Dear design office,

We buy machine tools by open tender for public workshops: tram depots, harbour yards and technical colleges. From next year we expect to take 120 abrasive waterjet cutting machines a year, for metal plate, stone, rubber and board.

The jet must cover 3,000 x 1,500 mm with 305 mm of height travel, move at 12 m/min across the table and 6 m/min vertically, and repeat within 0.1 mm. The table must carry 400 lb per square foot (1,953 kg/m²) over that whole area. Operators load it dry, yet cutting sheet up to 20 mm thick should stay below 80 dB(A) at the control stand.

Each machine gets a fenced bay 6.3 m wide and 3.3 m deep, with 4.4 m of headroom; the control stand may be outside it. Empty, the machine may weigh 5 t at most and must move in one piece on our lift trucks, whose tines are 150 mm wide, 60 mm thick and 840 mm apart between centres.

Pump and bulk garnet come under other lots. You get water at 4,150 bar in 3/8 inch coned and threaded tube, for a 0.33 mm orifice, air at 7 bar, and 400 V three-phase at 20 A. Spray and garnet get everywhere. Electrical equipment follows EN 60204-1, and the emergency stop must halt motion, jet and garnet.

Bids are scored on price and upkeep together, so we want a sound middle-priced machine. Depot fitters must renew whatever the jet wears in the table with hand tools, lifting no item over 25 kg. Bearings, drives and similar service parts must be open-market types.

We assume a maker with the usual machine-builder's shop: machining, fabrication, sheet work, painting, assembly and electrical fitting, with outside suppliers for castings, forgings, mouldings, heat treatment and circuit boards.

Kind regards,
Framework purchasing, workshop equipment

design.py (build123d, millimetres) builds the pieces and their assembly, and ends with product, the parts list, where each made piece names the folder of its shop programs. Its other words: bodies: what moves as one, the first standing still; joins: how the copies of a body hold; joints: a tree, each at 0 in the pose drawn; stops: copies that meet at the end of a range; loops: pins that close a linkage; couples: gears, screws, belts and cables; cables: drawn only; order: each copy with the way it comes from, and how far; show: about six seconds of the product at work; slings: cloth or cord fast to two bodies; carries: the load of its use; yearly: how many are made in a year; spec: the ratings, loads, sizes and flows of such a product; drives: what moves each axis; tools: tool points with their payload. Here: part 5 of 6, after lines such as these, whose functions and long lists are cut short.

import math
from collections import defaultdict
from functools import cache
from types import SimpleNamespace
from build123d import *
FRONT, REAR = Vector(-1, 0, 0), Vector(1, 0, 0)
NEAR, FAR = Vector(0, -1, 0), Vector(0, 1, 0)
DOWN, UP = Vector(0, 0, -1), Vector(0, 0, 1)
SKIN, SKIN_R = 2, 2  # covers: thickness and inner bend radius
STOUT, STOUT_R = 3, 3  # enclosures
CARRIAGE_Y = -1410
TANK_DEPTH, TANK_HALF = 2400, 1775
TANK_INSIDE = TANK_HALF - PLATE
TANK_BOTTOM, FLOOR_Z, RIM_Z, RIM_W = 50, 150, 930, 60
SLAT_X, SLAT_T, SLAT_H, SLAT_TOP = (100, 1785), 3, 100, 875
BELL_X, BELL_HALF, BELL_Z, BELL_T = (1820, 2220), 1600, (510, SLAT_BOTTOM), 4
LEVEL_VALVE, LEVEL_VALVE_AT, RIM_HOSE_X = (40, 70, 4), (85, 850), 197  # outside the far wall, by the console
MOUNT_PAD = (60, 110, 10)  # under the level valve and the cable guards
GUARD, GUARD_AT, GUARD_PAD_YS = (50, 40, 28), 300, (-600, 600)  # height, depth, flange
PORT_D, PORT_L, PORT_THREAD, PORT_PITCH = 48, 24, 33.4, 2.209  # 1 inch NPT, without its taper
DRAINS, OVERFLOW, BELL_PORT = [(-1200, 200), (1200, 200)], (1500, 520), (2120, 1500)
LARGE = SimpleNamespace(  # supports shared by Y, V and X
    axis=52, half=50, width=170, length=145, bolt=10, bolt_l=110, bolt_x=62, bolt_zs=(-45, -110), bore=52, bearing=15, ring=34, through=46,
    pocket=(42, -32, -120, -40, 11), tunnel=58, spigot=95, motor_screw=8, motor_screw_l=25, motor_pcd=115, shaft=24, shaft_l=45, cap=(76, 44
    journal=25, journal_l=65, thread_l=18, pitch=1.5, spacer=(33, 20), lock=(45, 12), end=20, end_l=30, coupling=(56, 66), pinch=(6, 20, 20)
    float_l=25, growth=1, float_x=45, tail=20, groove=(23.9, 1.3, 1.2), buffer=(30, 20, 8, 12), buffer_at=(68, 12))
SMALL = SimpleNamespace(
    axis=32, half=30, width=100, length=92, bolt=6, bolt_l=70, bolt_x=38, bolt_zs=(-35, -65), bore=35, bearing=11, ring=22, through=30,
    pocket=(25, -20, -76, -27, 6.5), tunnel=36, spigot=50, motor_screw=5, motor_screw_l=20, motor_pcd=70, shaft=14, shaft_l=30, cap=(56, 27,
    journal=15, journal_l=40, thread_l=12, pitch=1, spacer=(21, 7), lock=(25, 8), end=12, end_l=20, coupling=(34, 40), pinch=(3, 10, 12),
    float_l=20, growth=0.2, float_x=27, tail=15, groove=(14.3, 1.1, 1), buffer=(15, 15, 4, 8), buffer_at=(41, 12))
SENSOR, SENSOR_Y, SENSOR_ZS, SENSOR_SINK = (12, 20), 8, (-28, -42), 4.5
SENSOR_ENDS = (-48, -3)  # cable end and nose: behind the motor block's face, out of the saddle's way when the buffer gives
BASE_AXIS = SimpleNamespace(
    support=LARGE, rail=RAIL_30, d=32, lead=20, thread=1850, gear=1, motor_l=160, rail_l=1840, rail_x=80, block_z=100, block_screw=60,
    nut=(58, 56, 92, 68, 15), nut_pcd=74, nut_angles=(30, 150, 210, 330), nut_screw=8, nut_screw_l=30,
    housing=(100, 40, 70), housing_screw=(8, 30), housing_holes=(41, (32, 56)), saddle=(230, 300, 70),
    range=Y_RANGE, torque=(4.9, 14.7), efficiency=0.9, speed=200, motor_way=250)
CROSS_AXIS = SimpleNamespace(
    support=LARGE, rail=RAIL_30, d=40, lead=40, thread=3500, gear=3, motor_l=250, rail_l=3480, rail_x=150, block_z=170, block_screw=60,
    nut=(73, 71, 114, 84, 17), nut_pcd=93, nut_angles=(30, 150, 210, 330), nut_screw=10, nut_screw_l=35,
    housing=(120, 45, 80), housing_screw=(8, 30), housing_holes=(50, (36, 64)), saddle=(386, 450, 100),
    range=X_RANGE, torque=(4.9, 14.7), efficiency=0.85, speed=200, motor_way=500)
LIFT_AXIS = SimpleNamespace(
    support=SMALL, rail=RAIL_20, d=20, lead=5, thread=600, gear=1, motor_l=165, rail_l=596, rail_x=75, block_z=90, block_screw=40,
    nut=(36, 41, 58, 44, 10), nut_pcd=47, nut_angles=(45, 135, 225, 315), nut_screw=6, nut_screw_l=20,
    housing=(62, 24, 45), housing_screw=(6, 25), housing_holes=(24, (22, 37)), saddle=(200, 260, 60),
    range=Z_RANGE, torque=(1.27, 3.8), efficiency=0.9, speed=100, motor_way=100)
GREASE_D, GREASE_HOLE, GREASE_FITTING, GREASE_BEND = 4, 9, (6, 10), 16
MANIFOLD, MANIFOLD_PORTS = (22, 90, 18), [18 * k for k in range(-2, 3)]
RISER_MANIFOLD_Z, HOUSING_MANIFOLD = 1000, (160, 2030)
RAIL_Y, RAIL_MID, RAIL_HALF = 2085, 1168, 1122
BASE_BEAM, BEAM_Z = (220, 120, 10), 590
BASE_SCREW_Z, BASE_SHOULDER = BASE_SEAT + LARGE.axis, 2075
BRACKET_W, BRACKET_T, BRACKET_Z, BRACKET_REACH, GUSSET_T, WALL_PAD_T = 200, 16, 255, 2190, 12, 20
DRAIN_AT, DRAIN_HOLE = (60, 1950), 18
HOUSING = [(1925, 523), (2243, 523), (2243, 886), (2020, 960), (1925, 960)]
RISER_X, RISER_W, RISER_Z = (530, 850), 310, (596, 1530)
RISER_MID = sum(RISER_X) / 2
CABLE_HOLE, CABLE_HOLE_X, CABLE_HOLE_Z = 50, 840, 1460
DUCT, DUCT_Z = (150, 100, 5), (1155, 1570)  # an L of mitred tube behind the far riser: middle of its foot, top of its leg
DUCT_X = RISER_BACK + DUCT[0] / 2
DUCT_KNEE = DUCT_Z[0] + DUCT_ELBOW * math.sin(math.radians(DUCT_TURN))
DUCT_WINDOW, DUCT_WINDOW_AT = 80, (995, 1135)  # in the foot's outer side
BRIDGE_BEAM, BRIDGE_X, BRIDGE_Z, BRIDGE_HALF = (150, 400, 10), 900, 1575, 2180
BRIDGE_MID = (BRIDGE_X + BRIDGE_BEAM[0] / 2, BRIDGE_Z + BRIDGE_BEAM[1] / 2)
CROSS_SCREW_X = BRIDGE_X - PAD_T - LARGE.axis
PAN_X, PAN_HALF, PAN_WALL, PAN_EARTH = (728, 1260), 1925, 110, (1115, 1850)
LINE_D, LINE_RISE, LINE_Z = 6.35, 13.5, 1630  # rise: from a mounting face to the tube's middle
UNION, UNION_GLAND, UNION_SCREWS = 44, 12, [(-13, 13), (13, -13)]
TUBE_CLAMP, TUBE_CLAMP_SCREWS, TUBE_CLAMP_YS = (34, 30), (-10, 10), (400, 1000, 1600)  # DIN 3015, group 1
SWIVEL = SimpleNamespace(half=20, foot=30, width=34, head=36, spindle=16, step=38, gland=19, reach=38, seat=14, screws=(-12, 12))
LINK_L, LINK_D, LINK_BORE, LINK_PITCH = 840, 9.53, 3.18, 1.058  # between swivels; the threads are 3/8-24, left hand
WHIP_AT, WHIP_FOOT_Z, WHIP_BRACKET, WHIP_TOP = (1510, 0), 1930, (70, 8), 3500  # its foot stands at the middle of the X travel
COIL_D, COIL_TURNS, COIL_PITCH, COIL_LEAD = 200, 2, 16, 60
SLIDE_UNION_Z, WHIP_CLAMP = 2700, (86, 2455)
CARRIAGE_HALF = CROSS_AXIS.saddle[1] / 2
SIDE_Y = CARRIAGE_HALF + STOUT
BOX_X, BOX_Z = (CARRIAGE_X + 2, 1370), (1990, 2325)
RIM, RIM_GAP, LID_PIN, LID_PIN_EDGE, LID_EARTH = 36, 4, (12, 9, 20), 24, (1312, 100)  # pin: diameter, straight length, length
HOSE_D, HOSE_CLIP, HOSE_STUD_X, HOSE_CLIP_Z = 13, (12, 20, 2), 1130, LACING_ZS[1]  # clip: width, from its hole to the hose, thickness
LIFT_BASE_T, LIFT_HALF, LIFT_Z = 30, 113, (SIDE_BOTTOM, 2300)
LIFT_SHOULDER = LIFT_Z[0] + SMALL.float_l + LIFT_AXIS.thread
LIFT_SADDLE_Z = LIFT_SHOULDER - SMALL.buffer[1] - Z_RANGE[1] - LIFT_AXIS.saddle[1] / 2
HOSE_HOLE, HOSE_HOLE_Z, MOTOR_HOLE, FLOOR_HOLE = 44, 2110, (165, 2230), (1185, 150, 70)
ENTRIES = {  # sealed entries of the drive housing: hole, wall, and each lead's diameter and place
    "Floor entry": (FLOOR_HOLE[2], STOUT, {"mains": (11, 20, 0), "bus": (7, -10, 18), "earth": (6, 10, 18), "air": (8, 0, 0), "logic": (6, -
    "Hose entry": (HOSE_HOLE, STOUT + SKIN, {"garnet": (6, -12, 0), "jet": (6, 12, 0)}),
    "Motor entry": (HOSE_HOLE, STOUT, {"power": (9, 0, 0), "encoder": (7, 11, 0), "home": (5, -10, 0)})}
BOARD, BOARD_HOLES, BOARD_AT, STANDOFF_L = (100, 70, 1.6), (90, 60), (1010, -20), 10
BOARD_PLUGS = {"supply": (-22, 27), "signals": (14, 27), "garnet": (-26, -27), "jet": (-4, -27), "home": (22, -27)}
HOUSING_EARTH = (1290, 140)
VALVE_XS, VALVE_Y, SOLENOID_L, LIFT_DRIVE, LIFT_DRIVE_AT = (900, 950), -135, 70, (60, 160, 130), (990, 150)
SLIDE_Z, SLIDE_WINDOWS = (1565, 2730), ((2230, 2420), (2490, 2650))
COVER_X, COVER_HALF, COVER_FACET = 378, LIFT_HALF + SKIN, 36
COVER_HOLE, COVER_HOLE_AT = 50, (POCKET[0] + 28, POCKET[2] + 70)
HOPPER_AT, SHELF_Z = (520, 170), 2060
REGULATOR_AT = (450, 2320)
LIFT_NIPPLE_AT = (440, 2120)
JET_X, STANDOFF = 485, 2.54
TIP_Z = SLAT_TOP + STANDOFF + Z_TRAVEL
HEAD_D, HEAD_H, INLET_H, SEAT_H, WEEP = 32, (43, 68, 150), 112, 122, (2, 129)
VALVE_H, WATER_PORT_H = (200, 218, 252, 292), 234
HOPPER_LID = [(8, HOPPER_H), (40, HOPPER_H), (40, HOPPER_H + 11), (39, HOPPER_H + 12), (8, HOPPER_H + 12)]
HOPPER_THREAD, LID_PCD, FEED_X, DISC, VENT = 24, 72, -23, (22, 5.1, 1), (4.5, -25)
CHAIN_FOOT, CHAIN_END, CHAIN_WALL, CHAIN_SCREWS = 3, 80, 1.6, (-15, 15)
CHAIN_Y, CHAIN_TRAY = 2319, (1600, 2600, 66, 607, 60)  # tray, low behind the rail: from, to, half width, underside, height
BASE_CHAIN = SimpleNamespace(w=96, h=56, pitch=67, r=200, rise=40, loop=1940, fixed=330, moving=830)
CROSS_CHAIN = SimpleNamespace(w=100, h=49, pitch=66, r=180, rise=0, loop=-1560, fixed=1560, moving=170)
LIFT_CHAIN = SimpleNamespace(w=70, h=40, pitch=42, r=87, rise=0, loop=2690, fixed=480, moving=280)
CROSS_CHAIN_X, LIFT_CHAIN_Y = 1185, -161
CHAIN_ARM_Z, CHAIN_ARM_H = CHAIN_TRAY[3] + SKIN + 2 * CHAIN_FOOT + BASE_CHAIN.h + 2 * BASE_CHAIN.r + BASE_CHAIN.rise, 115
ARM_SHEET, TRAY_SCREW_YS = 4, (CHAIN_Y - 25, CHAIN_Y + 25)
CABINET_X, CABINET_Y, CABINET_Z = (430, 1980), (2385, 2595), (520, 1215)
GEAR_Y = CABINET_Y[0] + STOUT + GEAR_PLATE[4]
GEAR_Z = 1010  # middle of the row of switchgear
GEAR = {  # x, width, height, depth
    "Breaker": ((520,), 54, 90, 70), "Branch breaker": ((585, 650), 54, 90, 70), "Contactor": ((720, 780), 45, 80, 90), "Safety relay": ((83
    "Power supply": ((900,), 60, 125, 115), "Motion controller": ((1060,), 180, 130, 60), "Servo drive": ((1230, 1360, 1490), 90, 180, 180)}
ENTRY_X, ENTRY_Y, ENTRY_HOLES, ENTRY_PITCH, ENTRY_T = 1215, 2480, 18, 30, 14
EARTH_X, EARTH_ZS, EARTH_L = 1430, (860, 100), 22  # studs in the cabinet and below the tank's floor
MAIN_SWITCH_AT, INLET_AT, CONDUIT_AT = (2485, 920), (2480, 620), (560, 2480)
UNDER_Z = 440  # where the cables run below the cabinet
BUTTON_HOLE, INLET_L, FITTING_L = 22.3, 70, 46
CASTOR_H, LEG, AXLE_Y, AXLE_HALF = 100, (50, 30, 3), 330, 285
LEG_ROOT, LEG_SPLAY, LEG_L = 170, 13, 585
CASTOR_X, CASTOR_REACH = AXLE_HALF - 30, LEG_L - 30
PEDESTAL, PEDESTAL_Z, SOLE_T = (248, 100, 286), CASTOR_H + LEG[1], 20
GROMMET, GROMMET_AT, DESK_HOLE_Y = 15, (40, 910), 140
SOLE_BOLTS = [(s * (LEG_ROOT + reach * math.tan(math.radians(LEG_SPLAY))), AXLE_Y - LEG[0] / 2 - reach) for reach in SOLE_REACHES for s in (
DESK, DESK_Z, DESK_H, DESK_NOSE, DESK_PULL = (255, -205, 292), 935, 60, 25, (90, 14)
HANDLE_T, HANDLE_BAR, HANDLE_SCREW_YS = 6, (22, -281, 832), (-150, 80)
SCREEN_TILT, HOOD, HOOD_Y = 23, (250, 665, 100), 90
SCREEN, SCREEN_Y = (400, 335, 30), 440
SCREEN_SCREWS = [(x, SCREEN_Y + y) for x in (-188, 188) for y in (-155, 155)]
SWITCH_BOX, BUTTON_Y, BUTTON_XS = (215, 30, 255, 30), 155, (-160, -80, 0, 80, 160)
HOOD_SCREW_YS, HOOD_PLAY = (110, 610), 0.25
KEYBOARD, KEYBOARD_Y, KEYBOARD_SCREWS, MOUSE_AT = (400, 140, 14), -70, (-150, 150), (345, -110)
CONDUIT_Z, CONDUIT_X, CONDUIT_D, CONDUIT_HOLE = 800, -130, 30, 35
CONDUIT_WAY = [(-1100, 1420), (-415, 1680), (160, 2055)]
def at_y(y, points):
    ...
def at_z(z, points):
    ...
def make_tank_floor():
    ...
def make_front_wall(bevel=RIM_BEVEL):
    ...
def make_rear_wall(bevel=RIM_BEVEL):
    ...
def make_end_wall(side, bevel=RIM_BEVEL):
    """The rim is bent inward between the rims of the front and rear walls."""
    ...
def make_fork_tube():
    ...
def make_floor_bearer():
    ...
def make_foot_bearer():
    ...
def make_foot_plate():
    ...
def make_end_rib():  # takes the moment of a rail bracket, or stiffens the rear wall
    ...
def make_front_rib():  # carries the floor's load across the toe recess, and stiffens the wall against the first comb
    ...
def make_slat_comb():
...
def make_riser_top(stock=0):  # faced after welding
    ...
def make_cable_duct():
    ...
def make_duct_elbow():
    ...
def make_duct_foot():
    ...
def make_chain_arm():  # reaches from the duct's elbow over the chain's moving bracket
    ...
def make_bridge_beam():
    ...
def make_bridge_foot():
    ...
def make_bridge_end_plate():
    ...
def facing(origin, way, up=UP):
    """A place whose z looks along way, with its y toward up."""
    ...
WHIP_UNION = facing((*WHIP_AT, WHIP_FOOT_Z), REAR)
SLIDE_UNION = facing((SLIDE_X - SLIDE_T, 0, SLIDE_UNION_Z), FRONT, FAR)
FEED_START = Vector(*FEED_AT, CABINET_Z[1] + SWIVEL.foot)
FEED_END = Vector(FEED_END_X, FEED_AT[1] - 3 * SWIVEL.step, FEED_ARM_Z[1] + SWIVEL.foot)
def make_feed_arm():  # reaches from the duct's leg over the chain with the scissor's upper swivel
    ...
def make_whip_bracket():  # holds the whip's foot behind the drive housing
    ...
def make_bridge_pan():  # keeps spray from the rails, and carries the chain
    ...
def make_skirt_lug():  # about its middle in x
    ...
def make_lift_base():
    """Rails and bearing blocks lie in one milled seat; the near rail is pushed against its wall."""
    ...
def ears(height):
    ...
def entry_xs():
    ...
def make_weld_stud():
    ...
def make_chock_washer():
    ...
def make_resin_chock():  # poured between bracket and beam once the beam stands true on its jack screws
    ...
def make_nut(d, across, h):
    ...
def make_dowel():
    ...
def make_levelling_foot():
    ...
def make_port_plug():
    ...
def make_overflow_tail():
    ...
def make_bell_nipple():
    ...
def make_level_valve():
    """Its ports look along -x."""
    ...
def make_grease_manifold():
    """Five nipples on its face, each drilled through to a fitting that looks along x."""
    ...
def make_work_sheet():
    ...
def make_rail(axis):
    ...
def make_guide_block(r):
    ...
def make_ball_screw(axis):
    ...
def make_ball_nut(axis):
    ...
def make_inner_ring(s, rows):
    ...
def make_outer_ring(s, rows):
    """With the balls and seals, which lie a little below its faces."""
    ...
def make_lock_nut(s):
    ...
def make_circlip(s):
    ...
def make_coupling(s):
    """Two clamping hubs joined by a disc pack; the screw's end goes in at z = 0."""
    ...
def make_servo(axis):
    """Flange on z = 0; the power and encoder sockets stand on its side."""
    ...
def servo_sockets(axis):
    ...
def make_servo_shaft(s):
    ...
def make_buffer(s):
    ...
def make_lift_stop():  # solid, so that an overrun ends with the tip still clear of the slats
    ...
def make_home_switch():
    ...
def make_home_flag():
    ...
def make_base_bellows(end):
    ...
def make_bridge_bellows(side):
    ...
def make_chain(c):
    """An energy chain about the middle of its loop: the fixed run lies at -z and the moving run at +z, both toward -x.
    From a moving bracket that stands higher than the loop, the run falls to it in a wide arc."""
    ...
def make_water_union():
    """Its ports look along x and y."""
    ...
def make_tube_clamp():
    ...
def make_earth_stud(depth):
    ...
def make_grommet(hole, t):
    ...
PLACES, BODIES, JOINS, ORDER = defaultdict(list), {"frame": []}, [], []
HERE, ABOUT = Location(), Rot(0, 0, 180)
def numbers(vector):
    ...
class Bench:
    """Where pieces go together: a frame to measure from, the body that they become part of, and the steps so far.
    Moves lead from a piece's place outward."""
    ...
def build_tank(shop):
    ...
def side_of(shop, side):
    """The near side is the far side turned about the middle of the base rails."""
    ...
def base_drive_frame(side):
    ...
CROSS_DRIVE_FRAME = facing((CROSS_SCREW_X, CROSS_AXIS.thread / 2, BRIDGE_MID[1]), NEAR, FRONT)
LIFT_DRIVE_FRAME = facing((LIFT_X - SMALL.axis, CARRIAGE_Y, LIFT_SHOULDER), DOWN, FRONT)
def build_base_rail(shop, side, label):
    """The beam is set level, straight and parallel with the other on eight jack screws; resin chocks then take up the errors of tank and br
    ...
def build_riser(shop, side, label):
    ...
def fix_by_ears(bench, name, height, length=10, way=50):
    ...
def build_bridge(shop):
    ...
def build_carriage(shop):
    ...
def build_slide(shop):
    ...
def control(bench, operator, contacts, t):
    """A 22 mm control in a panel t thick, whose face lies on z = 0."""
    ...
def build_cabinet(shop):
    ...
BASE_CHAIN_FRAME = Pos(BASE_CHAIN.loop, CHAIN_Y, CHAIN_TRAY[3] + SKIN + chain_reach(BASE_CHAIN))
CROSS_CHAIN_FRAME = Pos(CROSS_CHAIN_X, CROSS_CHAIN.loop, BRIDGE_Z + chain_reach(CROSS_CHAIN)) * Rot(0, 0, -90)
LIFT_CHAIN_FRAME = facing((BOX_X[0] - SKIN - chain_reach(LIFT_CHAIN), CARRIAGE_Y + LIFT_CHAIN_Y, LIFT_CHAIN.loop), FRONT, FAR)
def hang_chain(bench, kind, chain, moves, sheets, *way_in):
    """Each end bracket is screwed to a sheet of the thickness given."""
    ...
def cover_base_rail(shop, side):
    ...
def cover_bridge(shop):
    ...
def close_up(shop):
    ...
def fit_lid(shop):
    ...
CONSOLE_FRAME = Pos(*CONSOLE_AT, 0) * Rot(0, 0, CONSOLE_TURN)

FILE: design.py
HOOD_FRAME = Pos(0, HOOD_Y, DESK_Z) * Rot(90 - SCREEN_TILT, 0, 0)
CONTROLS = ("Push button", "Stop button", "Push button", "Key switch", "Push button")


def build_console(shop):
    console = shop.aside("console", CONSOLE_FRAME)
    pedestal = console.put("Pedestal")
    sole = console.weld("Pedestal sole", HERE, DOWN * 50, pedestal)
    group, back = console.nutted("Pedestal back", HERE, (NEAR, [(CONDUIT_X + x, PEDESTAL[2] - SKIN, CONDUIT_Z) for x in ears(FITTING_L)]))
    console.fit(group, FAR * 50)
    JOINS.extend([back, other, "weld"] for other in (pedestal, sole))
    desk = console.weld("Desk", HERE, UP * 100, pedestal, back)
    hood = console.at(HOOD_FRAME)
    shell = hood.weld("Hood", HERE, FAR * 100, desk)
    hood.weld("Switch box", HERE, UP * 50, shell)
    console.grommet(GROMMET, SKIN, (GROMMET_AT[0], PEDESTAL[1], GROMMET_AT[1]), NEAR, pedestal, DOWN * 100)
    console.grommet(CABLE_HOLE, SKIN, (0, DESK_HOLE_Y, DESK_Z), UP, desk, FAR * 400)
    for x, operator in zip(BUTTON_XS, CONTROLS):
        control(hood.at(Pos(x, BUTTON_Y, SWITCH_BOX[3])), operator, "Contact block", SKIN)
    JOINS.append([*hood.step([hood.copy(name, Pos(0, SCREEN_Y, 0)) for name in ("Panel computer", "Touch screen")], UP * 80), "glue"])
    hood.screw("Pan", 4, 8, at_z(-SKIN, SCREEN_SCREWS), UP)
    nuts = [(-way, [(way.X * (HOOD[0] - 2 * SKIN - HOOD_PLAY), y, 14 - HOOD[2]) for y in HOOD_SCREW_YS], UP * 30) for way in (FRONT, REAR)]
    hood.fit(hood.nutted("Hood back", HERE, *nuts)[0], DOWN * 32, FAR * 60 + DOWN * 100)
    for way in (FRONT, REAR):
        hood.screw("Button", 4, 10, [(way.X * HOOD[0], y, 14 - HOOD[2]) for y in HOOD_SCREW_YS], -way)
    console.put("Keyboard", Pos(0, KEYBOARD_Y, DESK_Z), UP * 100)
    console.screw("Pan", 4, 8, [(x, KEYBOARD_Y, DESK_Z - SKIN) for x in KEYBOARD_SCREWS], UP)
    fix_by_ears(console.at(facing((CONDUIT_X, PEDESTAL[2], CONDUIT_Z), FAR, REAR)), "Conduit fitting", FITTING_L, 8)

    handle = console.aside("console handle")
    bar = handle.put("Handle bar")
    arms = [handle.weld("Handle arm", Pos(way * (DESK[0] + HANDLE_T / 2)), way * 50, bar) for way in (FRONT, REAR)]
    shelf = handle.weld("Mouse tray", HERE, REAR * 50, arms[1])
    console.fit(handle, NEAR * 500)
    for way in (FRONT, REAR):
        console.screw("Button", 5, 8, [(way.X * (DESK[0] - SKIN), y, DESK_Z - DESK_H / 2) for y in HANDLE_SCREW_YS], way)
    JOINS.append([console.put("Mouse", Pos(*MOUSE_AT, DESK_Z - 6), UP * 100), shelf, "rests"])

    truck = console.aside("console truck")
    axle = truck.put("Console axle")
    castors = [(x, AXLE_Y, CASTOR_H) for x in (-CASTOR_X, CASTOR_X)]
    tubes = [axle, axle]
    for side in (-1, 1):
        leg = Pos(side * LEG_ROOT, AXLE_Y - LEG[0] / 2, CASTOR_H + LEG[1] / 2) * Rot(0, 0, side * LEG_SPLAY - 90) * Rot(90 - side * 90, 0, 0)
        tubes.append(truck.weld("Console leg", leg, NEAR * 50, axle))
        castors.append((leg * Pos(CASTOR_REACH, 0, -side * LEG[1] / 2)).position)
    for point, tube in zip(castors + at_z(CASTOR_H, SOLE_BOLTS), tubes + tubes[2:] * 2):
        truck.weld("Crush sleeve", Pos(*point), UP * 50, tube)
    for castor in castors:
        truck.step([truck.copy(name, Pos(*castor) * Rot(0, 0, 90)) for name in ("Castor fork", "Castor wheel")], DOWN * 50)
        truck.put("Nut M10", Pos(*castor) * Pos(0, 0, LEG[1]), UP * 20)
    console.fit(truck, DOWN * 50)
    console.screw("Cap", 10, 45, at_z(CASTOR_H, SOLE_BOLTS), UP)
    shop.fit(console, FRONT * 1000)


SHOP = Bench("frame")
SLATS = build_tank(SHOP)
for SIDE, LABEL in ((1, "V"), (-1, "Y")):
    build_base_rail(SHOP, SIDE, LABEL)
    cover_base_rail(SHOP, SIDE)
    build_riser(SHOP, SIDE, LABEL)
build_bridge(SHOP)
build_carriage(SHOP)
build_slide(SHOP)
cover_bridge(SHOP)
close_up(SHOP)
build_cabinet(SHOP)
hang_chain(SHOP.at(BASE_CHAIN_FRAME), "base", BASE_CHAIN, "bridge", (SKIN, ARM_SHEET), REAR * 120, UP * 20, REAR * 1500)
hang_chain(SHOP.at(CROSS_CHAIN_FRAME, "bridge"), "bridge", CROSS_CHAIN, "carriage", (STOUT, STOUT), FRONT * 2000, UP * 700)
hang_chain(SHOP.at(LIFT_CHAIN_FRAME, "carriage"), "lift", LIFT_CHAIN, "slide", (SKIN + STOUT, SKIN), REAR * 600)
fit_lid(SHOP)
build_console(SHOP)


# ---------------------------------------------------------------- cables and hoses
#
# 400 V 3-phase, 20 A: mains cable > main switch > C20 breaker > two contactors in series > drives V, Y and X (4.7 A, 14 A peak each),
#     and by a C6 breaker, in the carriage supply cable, to the Z drive (1.6 A, 4.9 A peak). Nothing needs a neutral.
# Earth: mains cable > bolt in the cabinet > stud on the tank, bolt on the bridge, bolts in the drive housing and its lid. It also runs in every
#     power cable, and the 24 V supply's 0 V is tied to it.
# 24 V, 10 A: C6 breaker > power supply > safety relay, contactor coils, motion controller, console (60 W, no mains there) and, by the logic
#     cable, the Z drive's logic and the Z brake (0.3 A).
# Safety relay > a two-channel cable to each drive's safe torque off, Z included; and > the valve cable > the valve board's 24 V (0.3 A, fused).
# Motors V, Y, X, Z: each its own drive, by a 4 x 1.5 power cable (Z: 4 x 0.75 with a brake pair) and an encoder cable.
# Home switches V, Y, X: inputs of the motion controller. Home switch Z: through the valve board to an input of the Z drive.
# Jet and garnet solenoids: the valve board switches their plus side from three outputs of the Z drive; the jet needs two of them at once.
# EtherCAT: controller > V > Y > X > Z.
# Stop button: two channels in the conduit to the safety relay, which drops both contactors, the drives' safe torque off, the valve board
#     and, by the interlock cable, the separate pump. The Z brake closes, and the jet and garnet valves shut by their springs.
# Air, 7 bar: service inlet > solenoids > garnet stopper, and regulator > jet valve; service inlet > level valve > over the rim > air bell.
#     The first solenoid's inlet is a push-in tee, and every cable and hose is tied to both brackets of each energy chain
# Grease, by hand every 120 hours: a manifold behind each riser and one behind the drive housing > four blocks and the nut; a nipple on the Z cover > the Z nut.

CABLES = []
POWER, SIGNAL, BUS, AIR, HOSE, TUBING = "#d9761e plastic", "black rubber", "#2f8f4e plastic", "#2b6cc4 plastic", "#c9c2b0 plastic", "stainless steel"
EARTH, GREASE = "green and yellow plastic", "#e4e0d0 plastic"


def on(body, *corners):
    return [(body, Vector(corner)) for corner in corners]


def lay(d, finish, corners, radius=None, share=0.49):
    """Straight runs from corner to corner, with round bends that take no more than their share of a run."""
    points = [point for _, point in corners]
    ways = [(b - a).normalized() for a, b in zip(points, points[1:])]
    through = [(*corners[0], ways[0])]
    for k, (body, point) in enumerate(corners[1:-1]):
        room = min((points[n + 1] - points[n]).length * (share if 0 < n < len(ways) - 1 else 0.95) for n in (k, k + 1))
        back = min((radius.get(k, 4 * d) if radius else 4 * d) * math.tan(math.radians(ways[k].get_angle(ways[k + 1])) / 2), room)
        if back > 1:
            through += [(body, point - ways[k] * back, ways[k]), (body, point + ways[k + 1] * back, ways[k + 1])]
    through.append((*corners[-1], ways[-1]))
    CABLES.append({"d": d, "finish": finish, "through": [[body, [round(c, 1) + 0.0 for c in point], numbers(way)] for body, point, way in through]})


def drape(d, finish, corners):
    """Sweeping bends, as wide as the corners allow."""
    lay(d, finish, corners, dict.fromkeys(range(len(corners)), 2000))


def beside(corners, shift):
    """The way of one cable in a bundle; shift is its place in the bundle at the first corner."""
    points, shift = [point for _, point in corners], Vector(shift)
    ways = [(b - a).normalized() for a, b in zip(points, points[1:])]
    shifted = []
    for (body, point), before, after in zip(corners, ways[:1] + ways, ways + ways[-1:]):
        mitre = (before + after).normalized()
        shifted.append((body, point + shift - before * (shift.dot(mitre) / before.dot(mitre))))
        shift -= mitre * (2 * shift.dot(mitre))
    return shifted


def chain_loop(frame, chain, still, moves):
    corners = [(still, chain.r, -chain.r), (moves, chain.r, chain.r - chain.rise / 2)]
    if chain.rise:
        corners.append((moves, (CHAIN_END - chain.moving) / 2, chain.r + 0.85 * chain.rise))
    return [(body, (frame * Pos(x, 0, z)).position) for body, x, z in corners]


def in_bundle(d, finish, corners, radius=45):
    """As lay, but at the chain's radius where it turns from one body to the next."""
    turns = [k for k in range(len(corners) - 1) if corners[k][0] != corners[k + 1][0]]
    lay(d, finish, corners, dict.fromkeys(range(len(corners)), max(4 * d, radius)) | {n: 500 for k in turns for n in (k - 1, k)})


def terminal(name, k=0, dx=0, end=DOWN, depth=40):
    xs, _, h, _ = GEAR[name]
    return Vector(xs[k] + dx, GEAR_Y + depth, GEAR_Z) + end * h / 2


def leave_cabinet(start, hole):
    """From a terminal down through its grommet."""
    x, level = entry_xs()[hole], CABINET_Z[0] + 70 + 10 * hole
    return on("frame", start, (start.X, start.Y, level + 130), (x, ENTRY_Y, level), (x, ENTRY_Y, UNDER_Z - 12 * (hole % 3)))


LUG = Vector(EARTH_X, GEAR_Y + 6, EARTH_ZS[0])


def leave_lug(hole):
    return on("frame", LUG + DOWN * 7, LUG + DOWN * 60, (entry_xs()[hole], ENTRY_Y, LUG.Z - 180), (entry_xs()[hole], ENTRY_Y, UNDER_Z - 36))


def jumper(d, finish, a, b, rise):
    lay(d, finish, on("frame", a, (a.X, a.Y, GEAR_Z + rise), (b.X, b.Y, GEAR_Z + rise), b))


def wire_cabinet():
    switch = Vector(CABINET_X[0] + STOUT + 30, *MAIN_SWITCH_AT)
    lay(13, SIGNAL, leave_cabinet(switch + DOWN * 20, 0)[:-1] + on("frame", (entry_xs()[0], ENTRY_Y, 7), (entry_xs()[0], CABINET_Y[1] + 250, 7)))
    jumper(8, SIGNAL, switch + UP * 20, terminal("Breaker", 0, -15, UP), 150)
    jumper(8, SIGNAL, terminal("Breaker", 0, 0), terminal("Contactor", 0, 0), -110)
    jumper(8, SIGNAL, terminal("Contactor", 0, 5, UP), terminal("Contactor", 1, 5, UP), 110)
    jumper(6, SIGNAL, terminal("Breaker", 0, 15, depth=20), terminal("Branch breaker", 0, -10, depth=20), -90)
    jumper(6, SIGNAL, terminal("Branch breaker", 0, 0, UP, 20), terminal("Power supply", 0, 0, UP, 20), 125)
    jumper(6, SIGNAL, terminal("Contactor", 1, 0, depth=20), terminal("Branch breaker", 1, 15, depth=20), -90)
    for k in range(3):
        jumper(8, SIGNAL, terminal("Contactor", 1, 12 * k - 12, depth=55), terminal("Servo drive", k, -35, depth=55), -150 - 12 * k)
        jumper(6, BUS, terminal("Servo drive", k - 1, 30, UP) if k else terminal("Motion controller", 0, 60, UP), terminal("Servo drive", k, -30, UP), 135)
        jumper(4, SIGNAL, terminal("Safety relay", 0, 0, UP, 60 + 12 * k), terminal("Servo drive", k, 0, UP, 60 + 12 * k), 160)
    for k in range(2):
        jumper(4, SIGNAL, terminal("Safety relay", 0, 0, UP, 15 + 8 * k), terminal("Contactor", k, -14, UP, 15 + 8 * k), 95)
    jumper(5, SIGNAL, terminal("Power supply", 0, -15, UP), terminal("Safety relay", 0, 0, UP), 105)
    jumper(5, SIGNAL, terminal("Power supply", 0, 15, UP), terminal("Motion controller", 0, -60, UP), 105)
    lay(7, SIGNAL, leave_cabinet(terminal("Safety relay", depth=60), 12)[:-1] + on("frame", (entry_xs()[12], ENTRY_Y, 4), (entry_xs()[12], CABINET_Y[1] + 250, 4)))
    feed, tank, bond = switch + Vector(0, -14, -20), Vector(EARTH_X, TANK_HALF + 6, EARTH_ZS[1]), entry_xs()[14]
    lay(5, EARTH, on("frame", feed, (feed.X, feed.Y, LUG.Z - 60), (feed.X, LUG.Y, LUG.Z - 60), LUG + Vector(-60, 0, -60), LUG + FRONT * 60, LUG + FRONT * 7))
    lay(6, EARTH, leave_lug(14)[:-1] + on("frame", (bond, ENTRY_Y, tank.Z + 80), (EARTH_X, tank.Y, tank.Z + 80), tank + UP * 7))


def motor_leads(k):
    """Diameter, colour and terminal of an axis' power, encoder and home-switch cables."""
    return (10, POWER, terminal("Servo drive", k, -10, depth=120)), (7, BUS, terminal("Servo drive", k, 20, depth=120)), (5, SIGNAL, terminal("Motion controller", 0, 30 * k))


def drive_sockets(frame, axis):
    s = axis.support
    points = [(-1.5 * s.half, 0, z - s.length) for z in servo_sockets(axis)] + [(-(s.width + SENSOR[0]) / 2, SENSOR_Y, SENSOR_ENDS[0])]
    return [(frame * Pos(*point)).position for point in points]


def wire_base():
    """The leads leave each rear housing between its floor and the end plate; those of Y pass under the brackets and through the guard behind the tank."""
    for k, (side, drop) in enumerate(((1, HOUSING[1][0] - 35), (-1, -HOUSING[0][0] - 15))):
        for n, ((d, finish, start), socket) in enumerate(zip(motor_leads(k), drive_sockets(base_drive_frame(side), BASE_AXIS))):
            way, y, out = leave_cabinet(start, 1 + 3 * k + n), drop, RAIL_MID + RAIL_HALF - 70 + (0, 14, -14)[n]
            x, level, under = socket.X if n < 2 else out + 105, way[-1][1].Z, HOUSING[0][1] + (18, 8, 29)[n]
            if side > 0:
                way += on("frame", (way[-1][1].X, y, level), (out, y, level))
            else:
                start, wall, low = way[-1][1].X, TANK_HALF + 8, BRACKET_Z - 20 - 12 * n
                behind, z = TANK_DEPTH + MOUNT_PAD[2] + 6 + 9 * n, GUARD_AT - GUARD[0] / 2 + 2 * SKIN + d / 2
                way = way[:-1] + on("frame", (start, ENTRY_Y, low), (start, wall, low), (TANK_DEPTH - 180, wall, low), (behind, TANK_HALF + 70, z), (behind, y, z), (out, y, z))
            way += on("frame", (out, y, under), (x, y, under))
            low = socket.Z - 40
            way += on("frame", (x, y, socket.Z), socket) if n < 2 else on("frame", (x, y, low), (x, socket.Y, low), (socket.X + 90, socket.Y, low), (socket.X + 40, socket.Y, socket.Z), socket)
            lay(d, finish, way)

def wire_gantry():
    rise, (turn, window), duct = CHAIN_TRAY[0] - 60, DUCT_WINDOW_AT, DUCT_X
    loop = chain_loop(BASE_CHAIN_FRAME, BASE_CHAIN, "frame", "bridge")
    low, high = loop[0][1].Z, CHAIN_ARM_Z - CHAIN_FOOT - BASE_CHAIN.h / 2
    inside = high + (window - high) * (CHAIN_Y - RAIL_Y) / (CHAIN_Y - RAIL_Y - DUCT[1] / 2)
    trunk = on("frame", (rise, CHAIN_Y, CABINET_Z[0]), (rise, CHAIN_Y, low)) + loop + on("bridge", (turn, CHAIN_Y, high), (turn, RAIL_Y, inside), (duct, RAIL_Y, DUCT_KNEE))

    def in_trunk(corners, shift):
        """The bundle lies the other way round in the duct's leg."""
        return beside(trunk, shift)[:-1] + beside(corners[len(trunk) - 1:], -Vector(shift))

    def enter(way, bundle):
        (_, last), (_, first) = way[-1], bundle[0]
        return way + on("frame", (first.X, first.Y, last.Z)) + bundle[1:]

    to_motor = trunk + on("bridge", (duct, RAIL_Y, CABLE_HOLE_Z), (CABLE_HOLE_X, RAIL_Y, CABLE_HOLE_Z), (CABLE_HOLE_X, RAIL_Y, BRIDGE_Z + 10))
    for n, ((d, finish, start), socket, shift) in enumerate(zip(motor_leads(2), drive_sockets(CROSS_DRIVE_FRAME, CROSS_AXIS), ((6, 4, 0), (6, 14, 0), (-6, 13, 0)))):
        in_bundle(d, finish, enter(leave_cabinet(start, 7 + n), in_trunk(to_motor, shift)) + on("bridge", socket + (DOWN * 50 if n < 2 else FAR * 200), socket))

    loop = chain_loop(CROSS_CHAIN_FRAME, CROSS_CHAIN, "bridge", "carriage")
    low, high = (point.Z for _, point in loop)
    floor, leads = BOX_Z[0] + STOUT, ENTRIES["Floor entry"][2]
    to_carriage = trunk + on("bridge", (duct, RAIL_Y, low), (duct, PAN_HALF - 100, low), (CROSS_CHAIN_X, PAN_HALF - 400, low)) + loop
    to_carriage += on("carriage", (CROSS_CHAIN_X, CROSS_CHAIN.loop + CROSS_CHAIN.moving + 20, high))

    def through_floor(lead, level):
        """By a drip loop and its own hole in the sealed entry."""
        _, x, y = leads[lead]
        return on("carriage", *[(FLOOR_HOLE[0] + x, CARRIAGE_Y + FLOOR_HOLE[1] + y, z) for z in (BOX_Z[0] - 100, floor + level)])

    def carried(way, shift, across=0):
        """Across: a place of its own in the bridge's chain."""
        bundle = in_trunk(to_carriage, shift)
        return enter(way, bundle[:len(trunk)] + beside(to_carriage[len(trunk):], (across, 0, 0)) if across else bundle)

    on_bridge, in_housing = Vector(*PAN_EARTH, BRIDGE_Z + 6), Vector(HOUSING_EARTH[0], CARRIAGE_Y + HOUSING_EARTH[1], floor + 6)
    in_lid = Vector(LID_EARTH[0], CARRIAGE_Y + LID_EARTH[1], BOX_Z[1] + RIM_GAP / 2 - 6)
    in_bundle(6, EARTH, enter(leave_lug(13), in_trunk(to_carriage[:len(trunk) + 1], (0, 24, 0))) + on("bridge", on_bridge + FAR * 110, on_bridge + FAR * 7))
    lead = beside(to_carriage[len(trunk) + 2:], (-25, 0, 0)) + through_floor("earth", 70)
    in_bundle(6, EARTH, on("bridge", on_bridge + NEAR * 7) + lead + on("carriage", in_housing + Vector(-40, 0, 64), in_housing + FRONT * 40, in_housing + FRONT * 7))
    drape(4, EARTH, on("carriage", in_housing + NEAR * 7, in_housing + NEAR * 250, in_lid + NEAR * 210, in_lid + NEAR * 7))

    drive = Vector(LIFT_DRIVE_AT[0] + LIFT_DRIVE[1] / 2, CARRIAGE_Y + LIFT_DRIVE_AT[1], floor)
    board = floor + STANDOFF_L + BOARD[2] + 10
    plug = {name: (BOARD_AT[0] + x, BOARD_AT[1] + y) for name, (x, y) in BOARD_PLUGS.items()}
    for lead, finish, start, hole, shift, across, level in (
        ("mains", POWER, terminal("Branch breaker", 1, -10, depth=45), 10, (-6, 3.5, 0), 0, 58),
        ("bus", BUS, terminal("Servo drive", 2, 35, depth=80), 11, (6, -15, 0), 0, 76),
        ("logic", SIGNAL, terminal("Power supply", 0, 15, depth=60), 15, (-6, -21, 0), -34, 92),
        ("safety", SIGNAL, terminal("Safety relay", depth=40), 16, (6, -23, 0), 25, 106),
        ("valves", SIGNAL, terminal("Safety relay", depth=20), 17, (0, -30, 0), 34, 150),
    ):
        x, y = plug["supply"]
        end = [(x, CARRIAGE_Y + y, z) for z in (floor + level, board)] if lead == "valves" else [drive + UP * level]
        in_bundle(leads[lead][0], finish, carried(leave_cabinet(start, hole), shift, across) + through_floor(lead, level) + on("carriage", *end))

    def from_inlet(dy):
        x, y = CABINET_X[1] + 25, INLET_AT[0] + dy
        return on("frame", (x, y, INLET_AT[1] - INLET_L / 2), (x, y, UNDER_Z - 70 + dy))

    (x, z), (w, _, t), start = LEVEL_VALVE_AT, LEVEL_VALVE, from_inlet(24)[0][1]
    port, y, under, inside = x + w / 2, TANK_HALF + MOUNT_PAD[2] + t + w / 2, BRACKET_Z - 60, SLAT_TOP + 20
    lay(8, AIR, on("frame", start, (start.X, start.Y, under), (start.X, y, under), (port + 35, y, under), (port + 35, y, z - 15), (port, y, z - 15)))
    over = [(RIM_HOSE_X, *corner) for corner in ((y, z + 15), (y, RIM_Z + 35), (TANK_HALF - RIM_W - 35, RIM_Z + 35), (TANK_HALF - RIM_W - 35, inside))]
    along = [(x, TANK_INSIDE - 20, inside) for x in (RIM_HOSE_X + 150, BELL_PORT[0])]
    lay(8, AIR, on("frame", (port, y, z + 15), *over, *along, (*BELL_PORT, inside), (*BELL_PORT, BELL_Z[1] + PORT_L + 30)))

    fittings = [Vector(x, CARRIAGE_Y + VALVE_Y, floor + 51) for x in VALVE_XS]
    in_bundle(8, AIR, carried(from_inlet(12), (6, -6, 0)) + through_floor("air", 170) + on("carriage", fittings[1] + Vector(0, -24, 119), fittings[1] + NEAR * 24))
    lay(6, AIR, on("carriage", *[fittings[k] + Vector(0, -24, z) for k, z in ((1, 0), (1, 30), (0, 30), (0, 0))]))

    loop = chain_loop(LIFT_CHAIN_FRAME, LIFT_CHAIN, "carriage", "slide")
    (rear, front), y, z = (point.X for _, point in loop), CARRIAGE_Y + LIFT_CHAIN_Y, COVER_HOLE_AT[1]
    to_slide = on("carriage", (BOX_X[0] + 70, y, HOSE_HOLE_Z), (rear, y, HOSE_HOLE_Z)) + loop + on("slide", (front, y, z), (front, CARRIAGE_Y - 60, z))
    slide = lambda *corners: on("slide", *[(x, CARRIAGE_Y + y, z) for x, y, z in corners])
    (hx, hy), lid = HOPPER_AT, SHELF_Z + HOPPER_LID[-1][1]
    here = lambda *corners: on("carriage", *[(x, CARRIAGE_Y + y, z) for x, y, z in corners])
    side, level, behind, ahead = SIDE_Y + HOSE_D / 2 + HOSE_CLIP[2] + 0.5, HOSE_CLIP_Z + HOSE_CLIP[1], BOX_X[1] - 110, BOX_X[0] - 32
    outside = here((behind, 120, BOX_Z[0] - 45), (behind, side, BOX_Z[0] - 45), (behind, side, level), (ahead, side, level), (ahead, side, lid + 400))
    in_bundle(HOSE_D, HOSE, carried(from_inlet(-12), (-6, -10, 0)) + outside + slide((hx + FEED_X, hy, lid + 400), (hx + FEED_X, hy, lid + 8)))
    for fitting, dy, tail in (
        (fittings[0], -12, slide((front + 14, COVER_HALF + 25, z + 8), (hx, hy, z + 8), (hx, hy, lid + 72))),
        (fittings[1], 12, slide((front - 2, 40, z - 13), (front - 2, COVER_HALF + 22, z - 13), (REGULATOR_AT[0] + 20, COVER_HALF + 22, z - 13))),
    ):
        in_bundle(6, AIR, on("carriage", fitting + NEAR * 8, fitting + Vector(0, -8, 66 + dy)) + beside(to_slide, (0, dy, 0)) + tail, 24)
    lay(6, AIR, slide((REGULATOR_AT[0], COVER_HALF, REGULATOR_AT[1]), (REGULATOR_AT[0], 0, REGULATOR_AT[1]), (JET_X, 0, SLIDE_Z[0] + 100), (JET_X, 0, TIP_Z + VALVE_H[3] + 14)))
    nipple = Vector(JET_X - HEAD_D / 2 - 53, 0, TIP_Z + INLET_H + 44)
    drape(HOSE_D, HOSE, slide((hx, hy, SHELF_Z - 38), (hx, hy, SHELF_Z - 130), (COVER_X - 30, hy + 10, 1760), (COVER_X - 10, 30, 1420), nipple + Vector(-25, 0, 25), nipple))

    my, mz = MOTOR_HOLE
    for n, ((d, dy, _), finish, socket) in enumerate(zip(ENTRIES["Motor entry"][2].values(), (POWER, BUS, SIGNAL), drive_sockets(LIFT_DRIVE_FRAME, LIFT_AXIS))):
        x, y, top = socket.X, my + dy, socket.Z if n < 2 else LIFT_Z[1] + 40
        way = on("carriage", socket) + here(*[(x, socket.Y - CARRIAGE_Y, top)] * (n == 2), (x, y, top), (x, y, mz), (VALVE_XS[0] - 60, y, mz))
        end = [(VALVE_XS[0] - 60, y, floor + 60 + 30 * n), (drive.X - LIFT_DRIVE[1], y, floor + 60 + 30 * n)] if n < 2 else [(*plug["home"], board + 90), (*plug["home"], board)]
        lay(d, finish, way + here(*end))
    lay(5, SIGNAL, here((LIFT_DRIVE_AT[0] + 30, LIFT_DRIVE_AT[1] - LIFT_DRIVE[0] / 2, board + 50), (*plug["signals"], board + 50), (*plug["signals"], board)))
    for name, x in zip(("garnet", "jet"), VALVE_XS):
        lay(4, SIGNAL, here((*plug[name], board), (*plug[name], floor + 100), (x, VALVE_Y + 18, floor + 100), (x, VALVE_Y + 18, floor + 69)))


def coil(foot):
    """Corners of a coil about an upright axis, which the tube leaves at foot and joins again above, and the radius of each."""
    r = COIL_D / 2
    plan = [(0, 0), (r, 0), *[(r, r), (-r, r), (-r, -r), (r, -r)] * COIL_TURNS, (r, 0), (0, 0)]
    return [foot + Vector(x, y, k * COIL_PITCH / 4) for k, (x, y) in enumerate(plan)], [0.48 * r] * 3 + [0.98 * r] * (len(plan) - 6) + [0.48 * r] * 3


def plumb_water():
    """Cold-worked tube at 4150 bar: from the pump to the scissor, from the scissor along the bridge, and the whip overhead to the slide.
    The whip is 5.8 m long, is formed to a span of 1360, turns in a swivel at each end and bends in the coil above each. Over the spans
    of the X travel, 950 to 1780, its bending stress swings 105 MPa either way at the glands and 190 at most elsewhere."""
    def ports(union):
        return [(union * Pos(way * (UNION / 2 + UNION_GLAND) + UP * LINE_RISE)).position for way in (REAR, FAR)]

    inlet, outlet = (at + UP * SWIVEL.reach for at in (FEED_START, FEED_END))
    bend, wall = 45, PAN_X[1] + LINE_RISE
    roof, behind, crown = CABINET_Z[1] + LINK_D / 2, CABINET_X[1] + 65, inlet.Z + bend + 15
    supply = [(inlet.X, inlet.Y, crown), *at_y(inlet.Y + 110, [(inlet.X, crown), (inlet.X, roof), (behind, roof), (behind, LINK_D / 2)])]
    lay(LINK_D, TUBING, on("frame", inlet, *supply, (behind, CABINET_Y[1] + 250, LINK_D / 2)), dict.fromkeys(range(len(supply)), bend))
    (run, foot), (top, leave) = ports(WHIP_UNION), ports(Pos(0, CARRIAGE_Y, 0) * SLIDE_UNION)
    clamped = [(wall, y, LINE_Z) for y in (TUBE_CLAMP_YS[-1] + 70, TUBE_CLAMP_YS[0] - 70)]
    lay(LINE_D, TUBING, on("bridge", outlet, outlet + UP * 60, (wall, PAN_HALF, outlet.Z + 60), *clamped, run + FAR * 80, run), dict.fromkeys(range(5), 50))
    (lower, radii), (upper, _) = coil(foot + UP * COIL_LEAD), coil(top + UP * COIL_LEAD)
    whip = on("bridge", foot, *lower, (foot.X, foot.Y, WHIP_TOP)) + on("slide", (top.X, top.Y, WHIP_TOP), *upper[::-1], top)
    lay(LINE_D, TUBING, whip, dict(enumerate(radii + [600, 600] + radii)), share=1)
    x, (y, z), port = top.X, WHIP_CLAMP, TIP_Z + WATER_PORT_H
    way = [(x, y, leave.Z), (x, y, z - 60), (x, 70, z - 200), (x, 70, SLIDE_Z[0] + 300), (JET_X, 70, SLIDE_Z[0] + 80), (JET_X, 70, port), (JET_X, 38, port)]
    lay(LINE_D, TUBING, on("slide", leave, *[(x, CARRIAGE_Y + y, z) for x, y, z in way]), {0: 40, 1: 100, 2: 100, 3: 100, 4: 100, 5: 32})


def lay_grease_lines():
    def starts(frame, axis):
        """Each fitting, and the corner where its line turns."""
        return [[(frame * Pos(*corner)).position for corner in (p, (x, p.Y, z))] for (p, _), (x, z) in zip(grease_fittings(axis), grease_holes(axis))]

    wall, z = RISER_X[1], riser_grease_z()
    for side in (1, -1):
        lines = sorted(starts(base_drive_frame(side) * Pos(0, 0, BASE_SHOULDER - RISER_MID), BASE_AXIS), key=lambda line: line[0].Y)
        for (tip, turn), port in zip(lines, MANIFOLD_PORTS):
            x, y = wall + MANIFOLD[2] / 2, side * RAIL_Y + port
            lay(GREASE_D, GREASE, on("bridge", tip, turn, (turn.X, turn.Y, z), (wall - 35, y, z), (x, y, z), (x, y, z + GREASE_BEND)))

    # Behind the carriage they rise past the screw, and cross over the beam under the housing's floor.
    (y, z), under, mid = HOUSING_MANIFOLD, (BRIDGE_Z + BRIDGE_BEAM[1] + BOX_Z[0]) / 2, BRIDGE_MID[1]
    clear, rail = CROSS_SCREW_X + 38, CROSS_SCREW_X + 16
    lines = sorted(starts(CROSS_DRIVE_FRAME * Pos(0, 0, CROSS_AXIS.thread / 2 - CARRIAGE_Y), CROSS_AXIS), key=lambda line: line[1].Y)
    for k, ((tip, turn), port) in enumerate(zip(lines, MANIFOLD_PORTS)):
        if tip.Z < mid:
            turn += (turn - tip).normalized() * 6
            rise = [(turn.X, mid - 100), (clear, mid - 45), (clear, mid + 45), (rail, mid + 105), (rail, under)]
        else:
            rise = [(turn.X, under)] if tip.Z > mid + 100 else [(clear, turn.Z), (rail, mid + 105), (rail, under)]
        lane, x, end = CARRIAGE_Y + CARRIAGE_HALF - 33 + 6 * k, BOX_X[1] + MANIFOLD[2] / 2, CARRIAGE_Y + y + port
        across = at_z(under, [(BRIDGE_X, turn.Y), (CROSS_CHAIN_X - 100, lane), (x - 90, lane), (x - 35, end), (x, end)])
        lay(GREASE_D, GREASE, on("carriage", tip, turn, *at_y(turn.Y, rise), *across, (x, end, z - MANIFOLD[0] / 2 - GREASE_FITTING[1])))

    ((tip, turn),), (x, z) = starts(LIFT_DRIVE_FRAME * Pos(0, 0, LIFT_SHOULDER - LIFT_SADDLE_Z), LIFT_AXIS), LIFT_NIPPLE_AT
    lay(GREASE_D, GREASE, on("slide", tip, turn, (x + 80, turn.Y, turn.Z), (x, CARRIAGE_Y + 50, z), (x, CARRIAGE_Y + COVER_HALF - 12, z)))


def wire_console():
    stand = lambda *corners: on("frame", *[(CONSOLE_FRAME * Pos(*corner)).position for corner in corners])
    hood = lambda *corners: stand(*[(HOOD_FRAME * Pos(*corner)).position for corner in corners])
    back, r, gap = PEDESTAL[2], CONDUIT_D / 2, DESK_HOLE_Y
    conduit = on("frame", (*CONDUIT_AT, CABINET_Z[0] - 10), (*CONDUIT_AT, r), *at_z(r, CONDUIT_WAY[::-1]))
    conduit += stand((-AXLE_HALF - 240, AXLE_Y - 65, r), (CONDUIT_X - 60, back + 170, 300), (CONDUIT_X, back + 170, CONDUIT_Z), (CONDUIT_X, back + 10, CONDUIT_Z))
    drape(CONDUIT_D, "#3a3c3e plastic", conduit)
    for dx, finish, start, end in (
        (-7, SIGNAL, terminal("Safety relay", depth=90), (BUTTON_XS[1], BUTTON_Y, SWITCH_BOX[3] - 47)),
        (0, SIGNAL, terminal("Power supply", depth=90), (-30, SCREEN_Y - 100, -50)),
        (7, BUS, terminal("Motion controller", 0, -70), (30, SCREEN_Y - 100, -50)),
    ):
        core, level = beside(conduit, (dx, 0, 0)), 760 - 3 * dx
        way = on("frame", start, (start.X, start.Y, level), (CONDUIT_AT[0] + dx, CONDUIT_AT[1], level)) + core[1:-1]
        way += on("frame", core[-1][1] + (core[-1][1] - core[-2][1]).normalized() * (back - gap - 15)) + stand((2 * dx, gap, DESK_Z - 60), (2 * dx, gap, DESK_Z + 20))
        lay(6, finish, way + hood((end[0], end[1] - 60, -75), (*end[:2], -75), end), dict.fromkeys(range(2, len(core)), 2000))
    for a, b in zip(BUTTON_XS, BUTTON_XS[1:]):
        lay(4, SIGNAL, hood(*[(x, BUTTON_Y + 10, SWITCH_BOX[3] - z) for x, z in ((a + 8, 47), (a + 8, 70), (b - 8, 70), (b - 8, 47))]))
    x, z = GROMMET_AT
    port = hood((60, SCREEN_Y - 160, -80), (60, SCREEN_Y - 100, -80), (60, SCREEN_Y - 100, -50))
    lay(4, SIGNAL, stand((0, KEYBOARD_Y, DESK_Z - 8), (0, KEYBOARD_Y, z), (x, PEDESTAL[1] - 40, z), (x, PEDESTAL[1] + 20, z), (0, gap - 12, z - 5), (0, gap - 12, DESK_Z + 20)) + port)
    drape(3, SIGNAL, stand((MOUSE_AT[0], MOUSE_AT[1] + 55, DESK_Z + 4), (MOUSE_AT[0], KEYBOARD_Y + 110, DESK_Z + 4), (KEYBOARD[0] / 2 + 40, KEYBOARD_Y + 50, DESK_Z + 6), (KEYBOARD[0] / 2, KEYBOARD_Y + 50, DESK_Z + 6)))


wire_cabinet()
wire_base()
wire_gantry()
wire_console()
plumb_water()
lay_grease_lines()
lay(34, HOSE, on("frame", *[(TANK_DEPTH + PORT_L + x, OVERFLOW[0], z) for x, z in ((12, OVERFLOW[1]), (170, OVERFLOW[1]), (170, 17), (330, 17))]), {0: 110, 1: 110})  # to the shop's drain
for SIDE in (1, -1):
    drape(14, SIGNAL, on("frame", *[side_of(SHOP, SIDE).point((DRAIN_AT[0] + dx, DRAIN_AT[1] + dy, z)) for dx, dy, z in ((0, 0, BEAM_Z), (0, 0, 300), (15, -25, 7), (-50, 65, 7))]))


if __name__ == "__main__":
    assembly = Compound(children=[
        *[place * make_base_bellows(-1) for place in PLACES["Pleated bellows, base front"]],  # Pleated bellows, base front
        *[place * make_base_bellows(1) for place in PLACES["Pleated bellows, base rear"]],  # Pleated bellows, base rear
        *[place * make_bridge_bellows(-1) for place in PLACES["Pleated bellows, bridge near"]],  # Pleated bellows, bridge near
        *[place * make_bridge_bellows(1) for place in PLACES["Pleated bellows, bridge far"]],  # Pleated bellows, bridge far
        *[place * make_chain(BASE_CHAIN) for place in PLACES["Energy chain, base"]],  # Energy chain, base
        *[place * make_chain(CROSS_CHAIN) for place in PLACES["Energy chain, bridge"]],  # Energy chain, bridge
        *[place * make_chain(LIFT_CHAIN) for place in PLACES["Energy chain, lift"]],  # Energy chain, lift
        *[place * make_tank_floor() for place in PLACES["Tank floor"]],  # Tank floor
        *[place * make_fork_tube() for place in PLACES["Fork tube"]],  # Fork tube
        *[place * make_floor_bearer() for place in PLACES["Floor bearer"]],  # Floor bearer
        *[place * make_foot_bearer() for place in PLACES["Foot bearer"]],  # Foot bearer
        *[place * make_foot_plate() for place in PLACES["Foot plate"]],  # Foot plate
        *[place * make_front_wall() for place in PLACES["Front wall"]],  # Front wall
        *[place * make_front_rib() for place in PLACES["Front rib"]],  # Front rib
        *[place * make_rear_wall() for place in PLACES["Rear wall"]],  # Rear wall
        *[place * make_slat_comb() for place in PLACES["Slat comb"]],  # Slat comb
        *[place * make_slat_bearer(False) for place in PLACES["Slat bearer"]],  # Slat bearer
        *[place * make_slat_bearer(True) for place in PLACES["Rear slat bearer"]],  # Rear slat bearer
        *[place * make_comb_shoe() for place in PLACES["Comb shoe"]],  # Comb shoe
        *[place * make_middle_comb() for place in PLACES["Middle comb"]],  # Middle comb
        *[place * make_hanger_lug() for place in PLACES["Hanger lug"]],  # Hanger lug
        *[place * make_weir() for place in PLACES["Weir"]],  # Weir
        *[place * make_mounting_pad() for place in PLACES["Mounting pad"]],  # Mounting pad
        *[place * make_weld_stud() for place in PLACES["Weld stud"]],  # Weld stud
        *[place * make_cable_guard() for place in PLACES["Cable guard"]],  # Cable guard
        *[place * make_air_bell() for place in PLACES["Air bell"]],  # Air bell
        *[place * make_bell_hanger() for place in PLACES["Bell hanger"]],  # Bell hanger
        *[place * make_bell_nipple() for place in PLACES["Bell nipple"]],  # Bell nipple
        *[place * make_end_rib() for place in PLACES["End rib"]],  # End rib
        *[place * make_end_wall(1) for place in PLACES["Far end wall"]],  # Far end wall
        *[place * make_wall_pad() for place in PLACES["Wall pad"]],  # Wall pad
        *[place * make_end_wall(-1) for place in PLACES["Near end wall"]],  # Near end wall
        *[place * make_port_socket() for place in PLACES["Port socket"]],  # Port socket
        *[place * make_port_plug() for place in PLACES["Port plug"]],  # Port plug
        *[place * make_overflow_tail() for place in PLACES["Overflow tail"]],  # Overflow tail
        *[place * make_level_valve() for place in PLACES["Level valve"]],  # Level valve
        *[place * make_levelling_foot() for place in PLACES["Levelling foot"]],  # Levelling foot
        *[place * make_nut(20, 30, 10) for place in PLACES["Thin nut M20"]],  # Thin nut M20
        *[place * make_name_plate() for place in PLACES["Name plate"]],  # Name plate
        *[place * make_slat() for place in PLACES["Slat"]],  # Slat
        *[place * make_work_sheet() for place in PLACES["Work sheet"]],  # Work sheet
        *[place * make_bracket_foot() for place in PLACES["Bracket foot"]],  # Bracket foot
        *[place * make_bracket_top() for place in PLACES["Bracket top"]],  # Bracket top
        *[place * make_bracket_gusset() for place in PLACES["Bracket gusset"]],  # Bracket gusset
        *[place * make_resin_chock() for place in PLACES["Resin chock"]],  # Resin chock
        *[place * make_chock_washer() for place in PLACES["Chock washer"]],  # Chock washer
        *[place * make_base_beam() for place in PLACES["Base beam"]],  # Base beam
        *[place * make_rail_pad() for place in PLACES["Rail pad"]],  # Rail pad
        *[place * make_rail_end_pad() for place in PLACES["Rail end pad"]],  # Rail end pad
        *[place * make_motor_pad() for place in PLACES["Motor pad"]],  # Motor pad
        *[place * make_bearing_pad() for place in PLACES["Bearing pad"]],  # Bearing pad
        *[place * make_base_end_plate() for place in PLACES["Base end plate"]],  # Base end plate
        *[place * make_cover_post() for place in PLACES["Cover post"]],  # Cover post
        *[place * make_bellows_tray() for place in PLACES["Bellows tray"]],  # Bellows tray
        *[place * make_grommet(18, 2) for place in PLACES["Grommet 18x2"]],  # Grommet 18x2
        *[place * make_tray_stay() for place in PLACES["Tray stay"]],  # Tray stay
        *[place * make_rail(BASE_AXIS) for place in PLACES["Base rail"]],  # Base rail
        *[place * make_guide_block(BASE_AXIS.rail) for place in PLACES["Base guide block"]],  # Base guide block
        *[place * make_ball_screw(BASE_AXIS) for place in PLACES["Base ball screw"]],  # Base ball screw
        *[place * make_ball_nut(BASE_AXIS) for place in PLACES["Base ball nut"]],  # Base ball nut
        *[place * make_base_nut_housing() for place in PLACES["Base nut housing"]],  # Base nut housing
        *[place * make_motor_block() for place in PLACES["Motor block"]],  # Motor block
        *[place * make_outer_ring(LARGE, 2) for place in PLACES["Thrust bearing outer ring"]],  # Thrust bearing outer ring
        *[place * make_inner_ring(LARGE, 2) for place in PLACES["Thrust bearing inner ring"]],  # Thrust bearing inner ring
        *[place * make_bearing_cap() for place in PLACES["Bearing cap"]],  # Bearing cap
        *[place * make_buffer(LARGE) for place in PLACES["Buffer"]],  # Buffer
        *[place * make_home_switch() for place in PLACES["Home switch"]],  # Home switch
        *[place * make_bearing_spacer() for place in PLACES["Bearing spacer"]],  # Bearing spacer
        *[place * make_lock_nut(LARGE) for place in PLACES["Lock nut"]],  # Lock nut
        *[place * make_outer_ring(LARGE, 1) for place in PLACES["Tail bearing outer ring"]],  # Tail bearing outer ring
        *[place * make_inner_ring(LARGE, 1) for place in PLACES["Tail bearing inner ring"]],  # Tail bearing inner ring
        *[place * make_circlip(LARGE) for place in PLACES["Circlip"]],  # Circlip
        *[place * make_bearing_block() for place in PLACES["Bearing block"]],  # Bearing block
        *[place * make_servo(BASE_AXIS) for place in PLACES["Base servo"]],  # Base servo
        *[place * make_servo_shaft(BASE_AXIS.support) for place in PLACES["Base servo shaft"]],  # Base servo shaft
        *[place * make_coupling(LARGE) for place in PLACES["Coupling"]],  # Coupling
        *[place * make_base_saddle() for place in PLACES["Base saddle"]],  # Base saddle
        *[place * make_home_flag() for place in PLACES["Home flag"]],  # Home flag
        *[place * make_base_bellows_frame() for place in PLACES["Base bellows frame"]],  # Base bellows frame
        *[place * make_riser_inner_plate(False) for place in PLACES["Riser inner plate"]],  # Riser inner plate
        *[place * make_riser_inner_plate(True) for place in PLACES["Ducted inner plate"]],  # Ducted inner plate
        *[place * make_riser_front() for place in PLACES["Riser front"]],  # Riser front
        *[place * make_riser_rear(True) for place in PLACES["Ducted riser rear"]],  # Ducted riser rear
        *[place * make_riser_deck() for place in PLACES["Riser deck"]],  # Riser deck
        *[place * make_riser_frame() for place in PLACES["Riser frame"]],  # Riser frame
        *[place * make_riser_top() for place in PLACES["Riser top"]],  # Riser top
        *[place * make_skirt_lug() for place in PLACES["Skirt lug"]],  # Skirt lug
        *[place * make_grease_manifold() for place in PLACES["Grease manifold"]],  # Grease manifold
        *[place * make_dowel() for place in PLACES["Dowel"]],  # Dowel
        *[place * make_cable_duct() for place in PLACES["Cable duct"]],  # Cable duct
        *[place * make_duct_elbow() for place in PLACES["Duct elbow"]],  # Duct elbow
        *[place * make_duct_foot() for place in PLACES["Duct foot"]],  # Duct foot
        *[place * make_chain_arm() for place in PLACES["Chain arm"]],  # Chain arm
        *[place * make_grommet(50, 13) for place in PLACES["Grommet 50x13"]],  # Grommet 50x13
        *[place * make_grommet(80, 5) for place in PLACES["Grommet 80x5"]],  # Grommet 80x5
        *[place * make_grommet(50, 20) for place in PLACES["Grommet 50x20"]],  # Grommet 50x20
        *[place * make_riser_rear(False) for place in PLACES["Riser rear"]],  # Riser rear
        *[place * make_bridge_beam() for place in PLACES["Bridge beam"]],  # Bridge beam
        *[place * make_bridge_foot() for place in PLACES["Bridge foot"]],  # Bridge foot
        *[place * make_bridge_end_plate() for place in PLACES["Bridge end plate"]],  # Bridge end plate
        *[place * make_bridge_pan() for place in PLACES["Bridge pan"]],  # Bridge pan
        *[place * make_feed_arm() for place in PLACES["Feed arm"]],  # Feed arm

        *[place * make_earth_stud(14) for place in PLACES["Earth bolt"]],  # Earth bolt
        *[place * make_nut(6, 10, 5.2) for place in PLACES["Nut M6"]],  # Nut M6
        *[place * make_water_union() for place in PLACES["Water union"]],  # Water union
        *[place * make_tube_clamp() for place in PLACES["Tube clamp"]],  # Tube clamp
        *[place * make_whip_bracket() for place in PLACES["Whip bracket"]],  # Whip bracket
        *[place * make_rail(CROSS_AXIS) for place in PLACES["Bridge rail"]],  # Bridge rail
        *[place * make_guide_block(CROSS_AXIS.rail) for place in PLACES["Bridge guide block"]],  # Bridge guide block
        *[place * make_ball_screw(CROSS_AXIS) for place in PLACES["Bridge ball screw"]],  # Bridge ball screw
        *[place * make_ball_nut(CROSS_AXIS) for place in PLACES["Bridge ball nut"]],  # Bridge ball nut
        *[place * make_bridge_nut_housing() for place in PLACES["Bridge nut housing"]],  # Bridge nut housing
        *[place * make_servo(CROSS_AXIS) for place in PLACES["Bridge servo"]],  # Bridge servo
        *[place * make_servo_shaft(CROSS_AXIS.support) for place in PLACES["Bridge servo shaft"]],  # Bridge servo shaft
        *[place * make_carriage() for place in PLACES["Carriage"]],  # Carriage
        *[place * make_lift_base() for place in PLACES["Lift base"]],  # Lift base
        *[place * make_rail(LIFT_AXIS) for place in PLACES["Lift rail"]],  # Lift rail
        *[place * make_guide_block(LIFT_AXIS.rail) for place in PLACES["Lift guide block"]],  # Lift guide block
        *[place * make_ball_screw(LIFT_AXIS) for place in PLACES["Lift ball screw"]],  # Lift ball screw
        *[place * make_ball_nut(LIFT_AXIS) for place in PLACES["Lift ball nut"]],  # Lift ball nut
        *[place * make_lift_nut_housing() for place in PLACES["Lift nut housing"]],  # Lift nut housing
        *[place * make_lift_motor_block() for place in PLACES["Lift motor block"]],  # Lift motor block
        *[place * make_outer_ring(SMALL, 2) for place in PLACES["Lift thrust bearing outer ring"]],  # Lift thrust bearing outer ring
        *[place * make_inner_ring(SMALL, 2) for place in PLACES["Lift thrust bearing inner ring"]],  # Lift thrust bearing inner ring
        *[place * make_lift_bearing_cap() for place in PLACES["Lift bearing cap"]],  # Lift bearing cap
        *[place * make_buffer(SMALL) for place in PLACES["Lift buffer"]],  # Lift buffer
        *[place * make_lift_stop() for place in PLACES["Lift stop"]],  # Lift stop
        *[place * make_lift_bearing_spacer() for place in PLACES["Lift bearing spacer"]],  # Lift bearing spacer
        *[place * make_lock_nut(SMALL) for place in PLACES["Lift lock nut"]],  # Lift lock nut
        *[place * make_outer_ring(SMALL, 1) for place in PLACES["Lift tail bearing outer ring"]],  # Lift tail bearing outer ring
        *[place * make_inner_ring(SMALL, 1) for place in PLACES["Lift tail bearing inner ring"]],  # Lift tail bearing inner ring
        *[place * make_circlip(SMALL) for place in PLACES["Lift circlip"]],  # Lift circlip
        *[place * make_lift_bearing_block() for place in PLACES["Lift bearing block"]],  # Lift bearing block
        *[place * make_servo(LIFT_AXIS) for place in PLACES["Lift servo"]],  # Lift servo
        *[place * make_servo_shaft(LIFT_AXIS.support) for place in PLACES["Lift servo shaft"]],  # Lift servo shaft
        *[place * make_coupling(SMALL) for place in PLACES["Lift coupling"]],  # Lift coupling
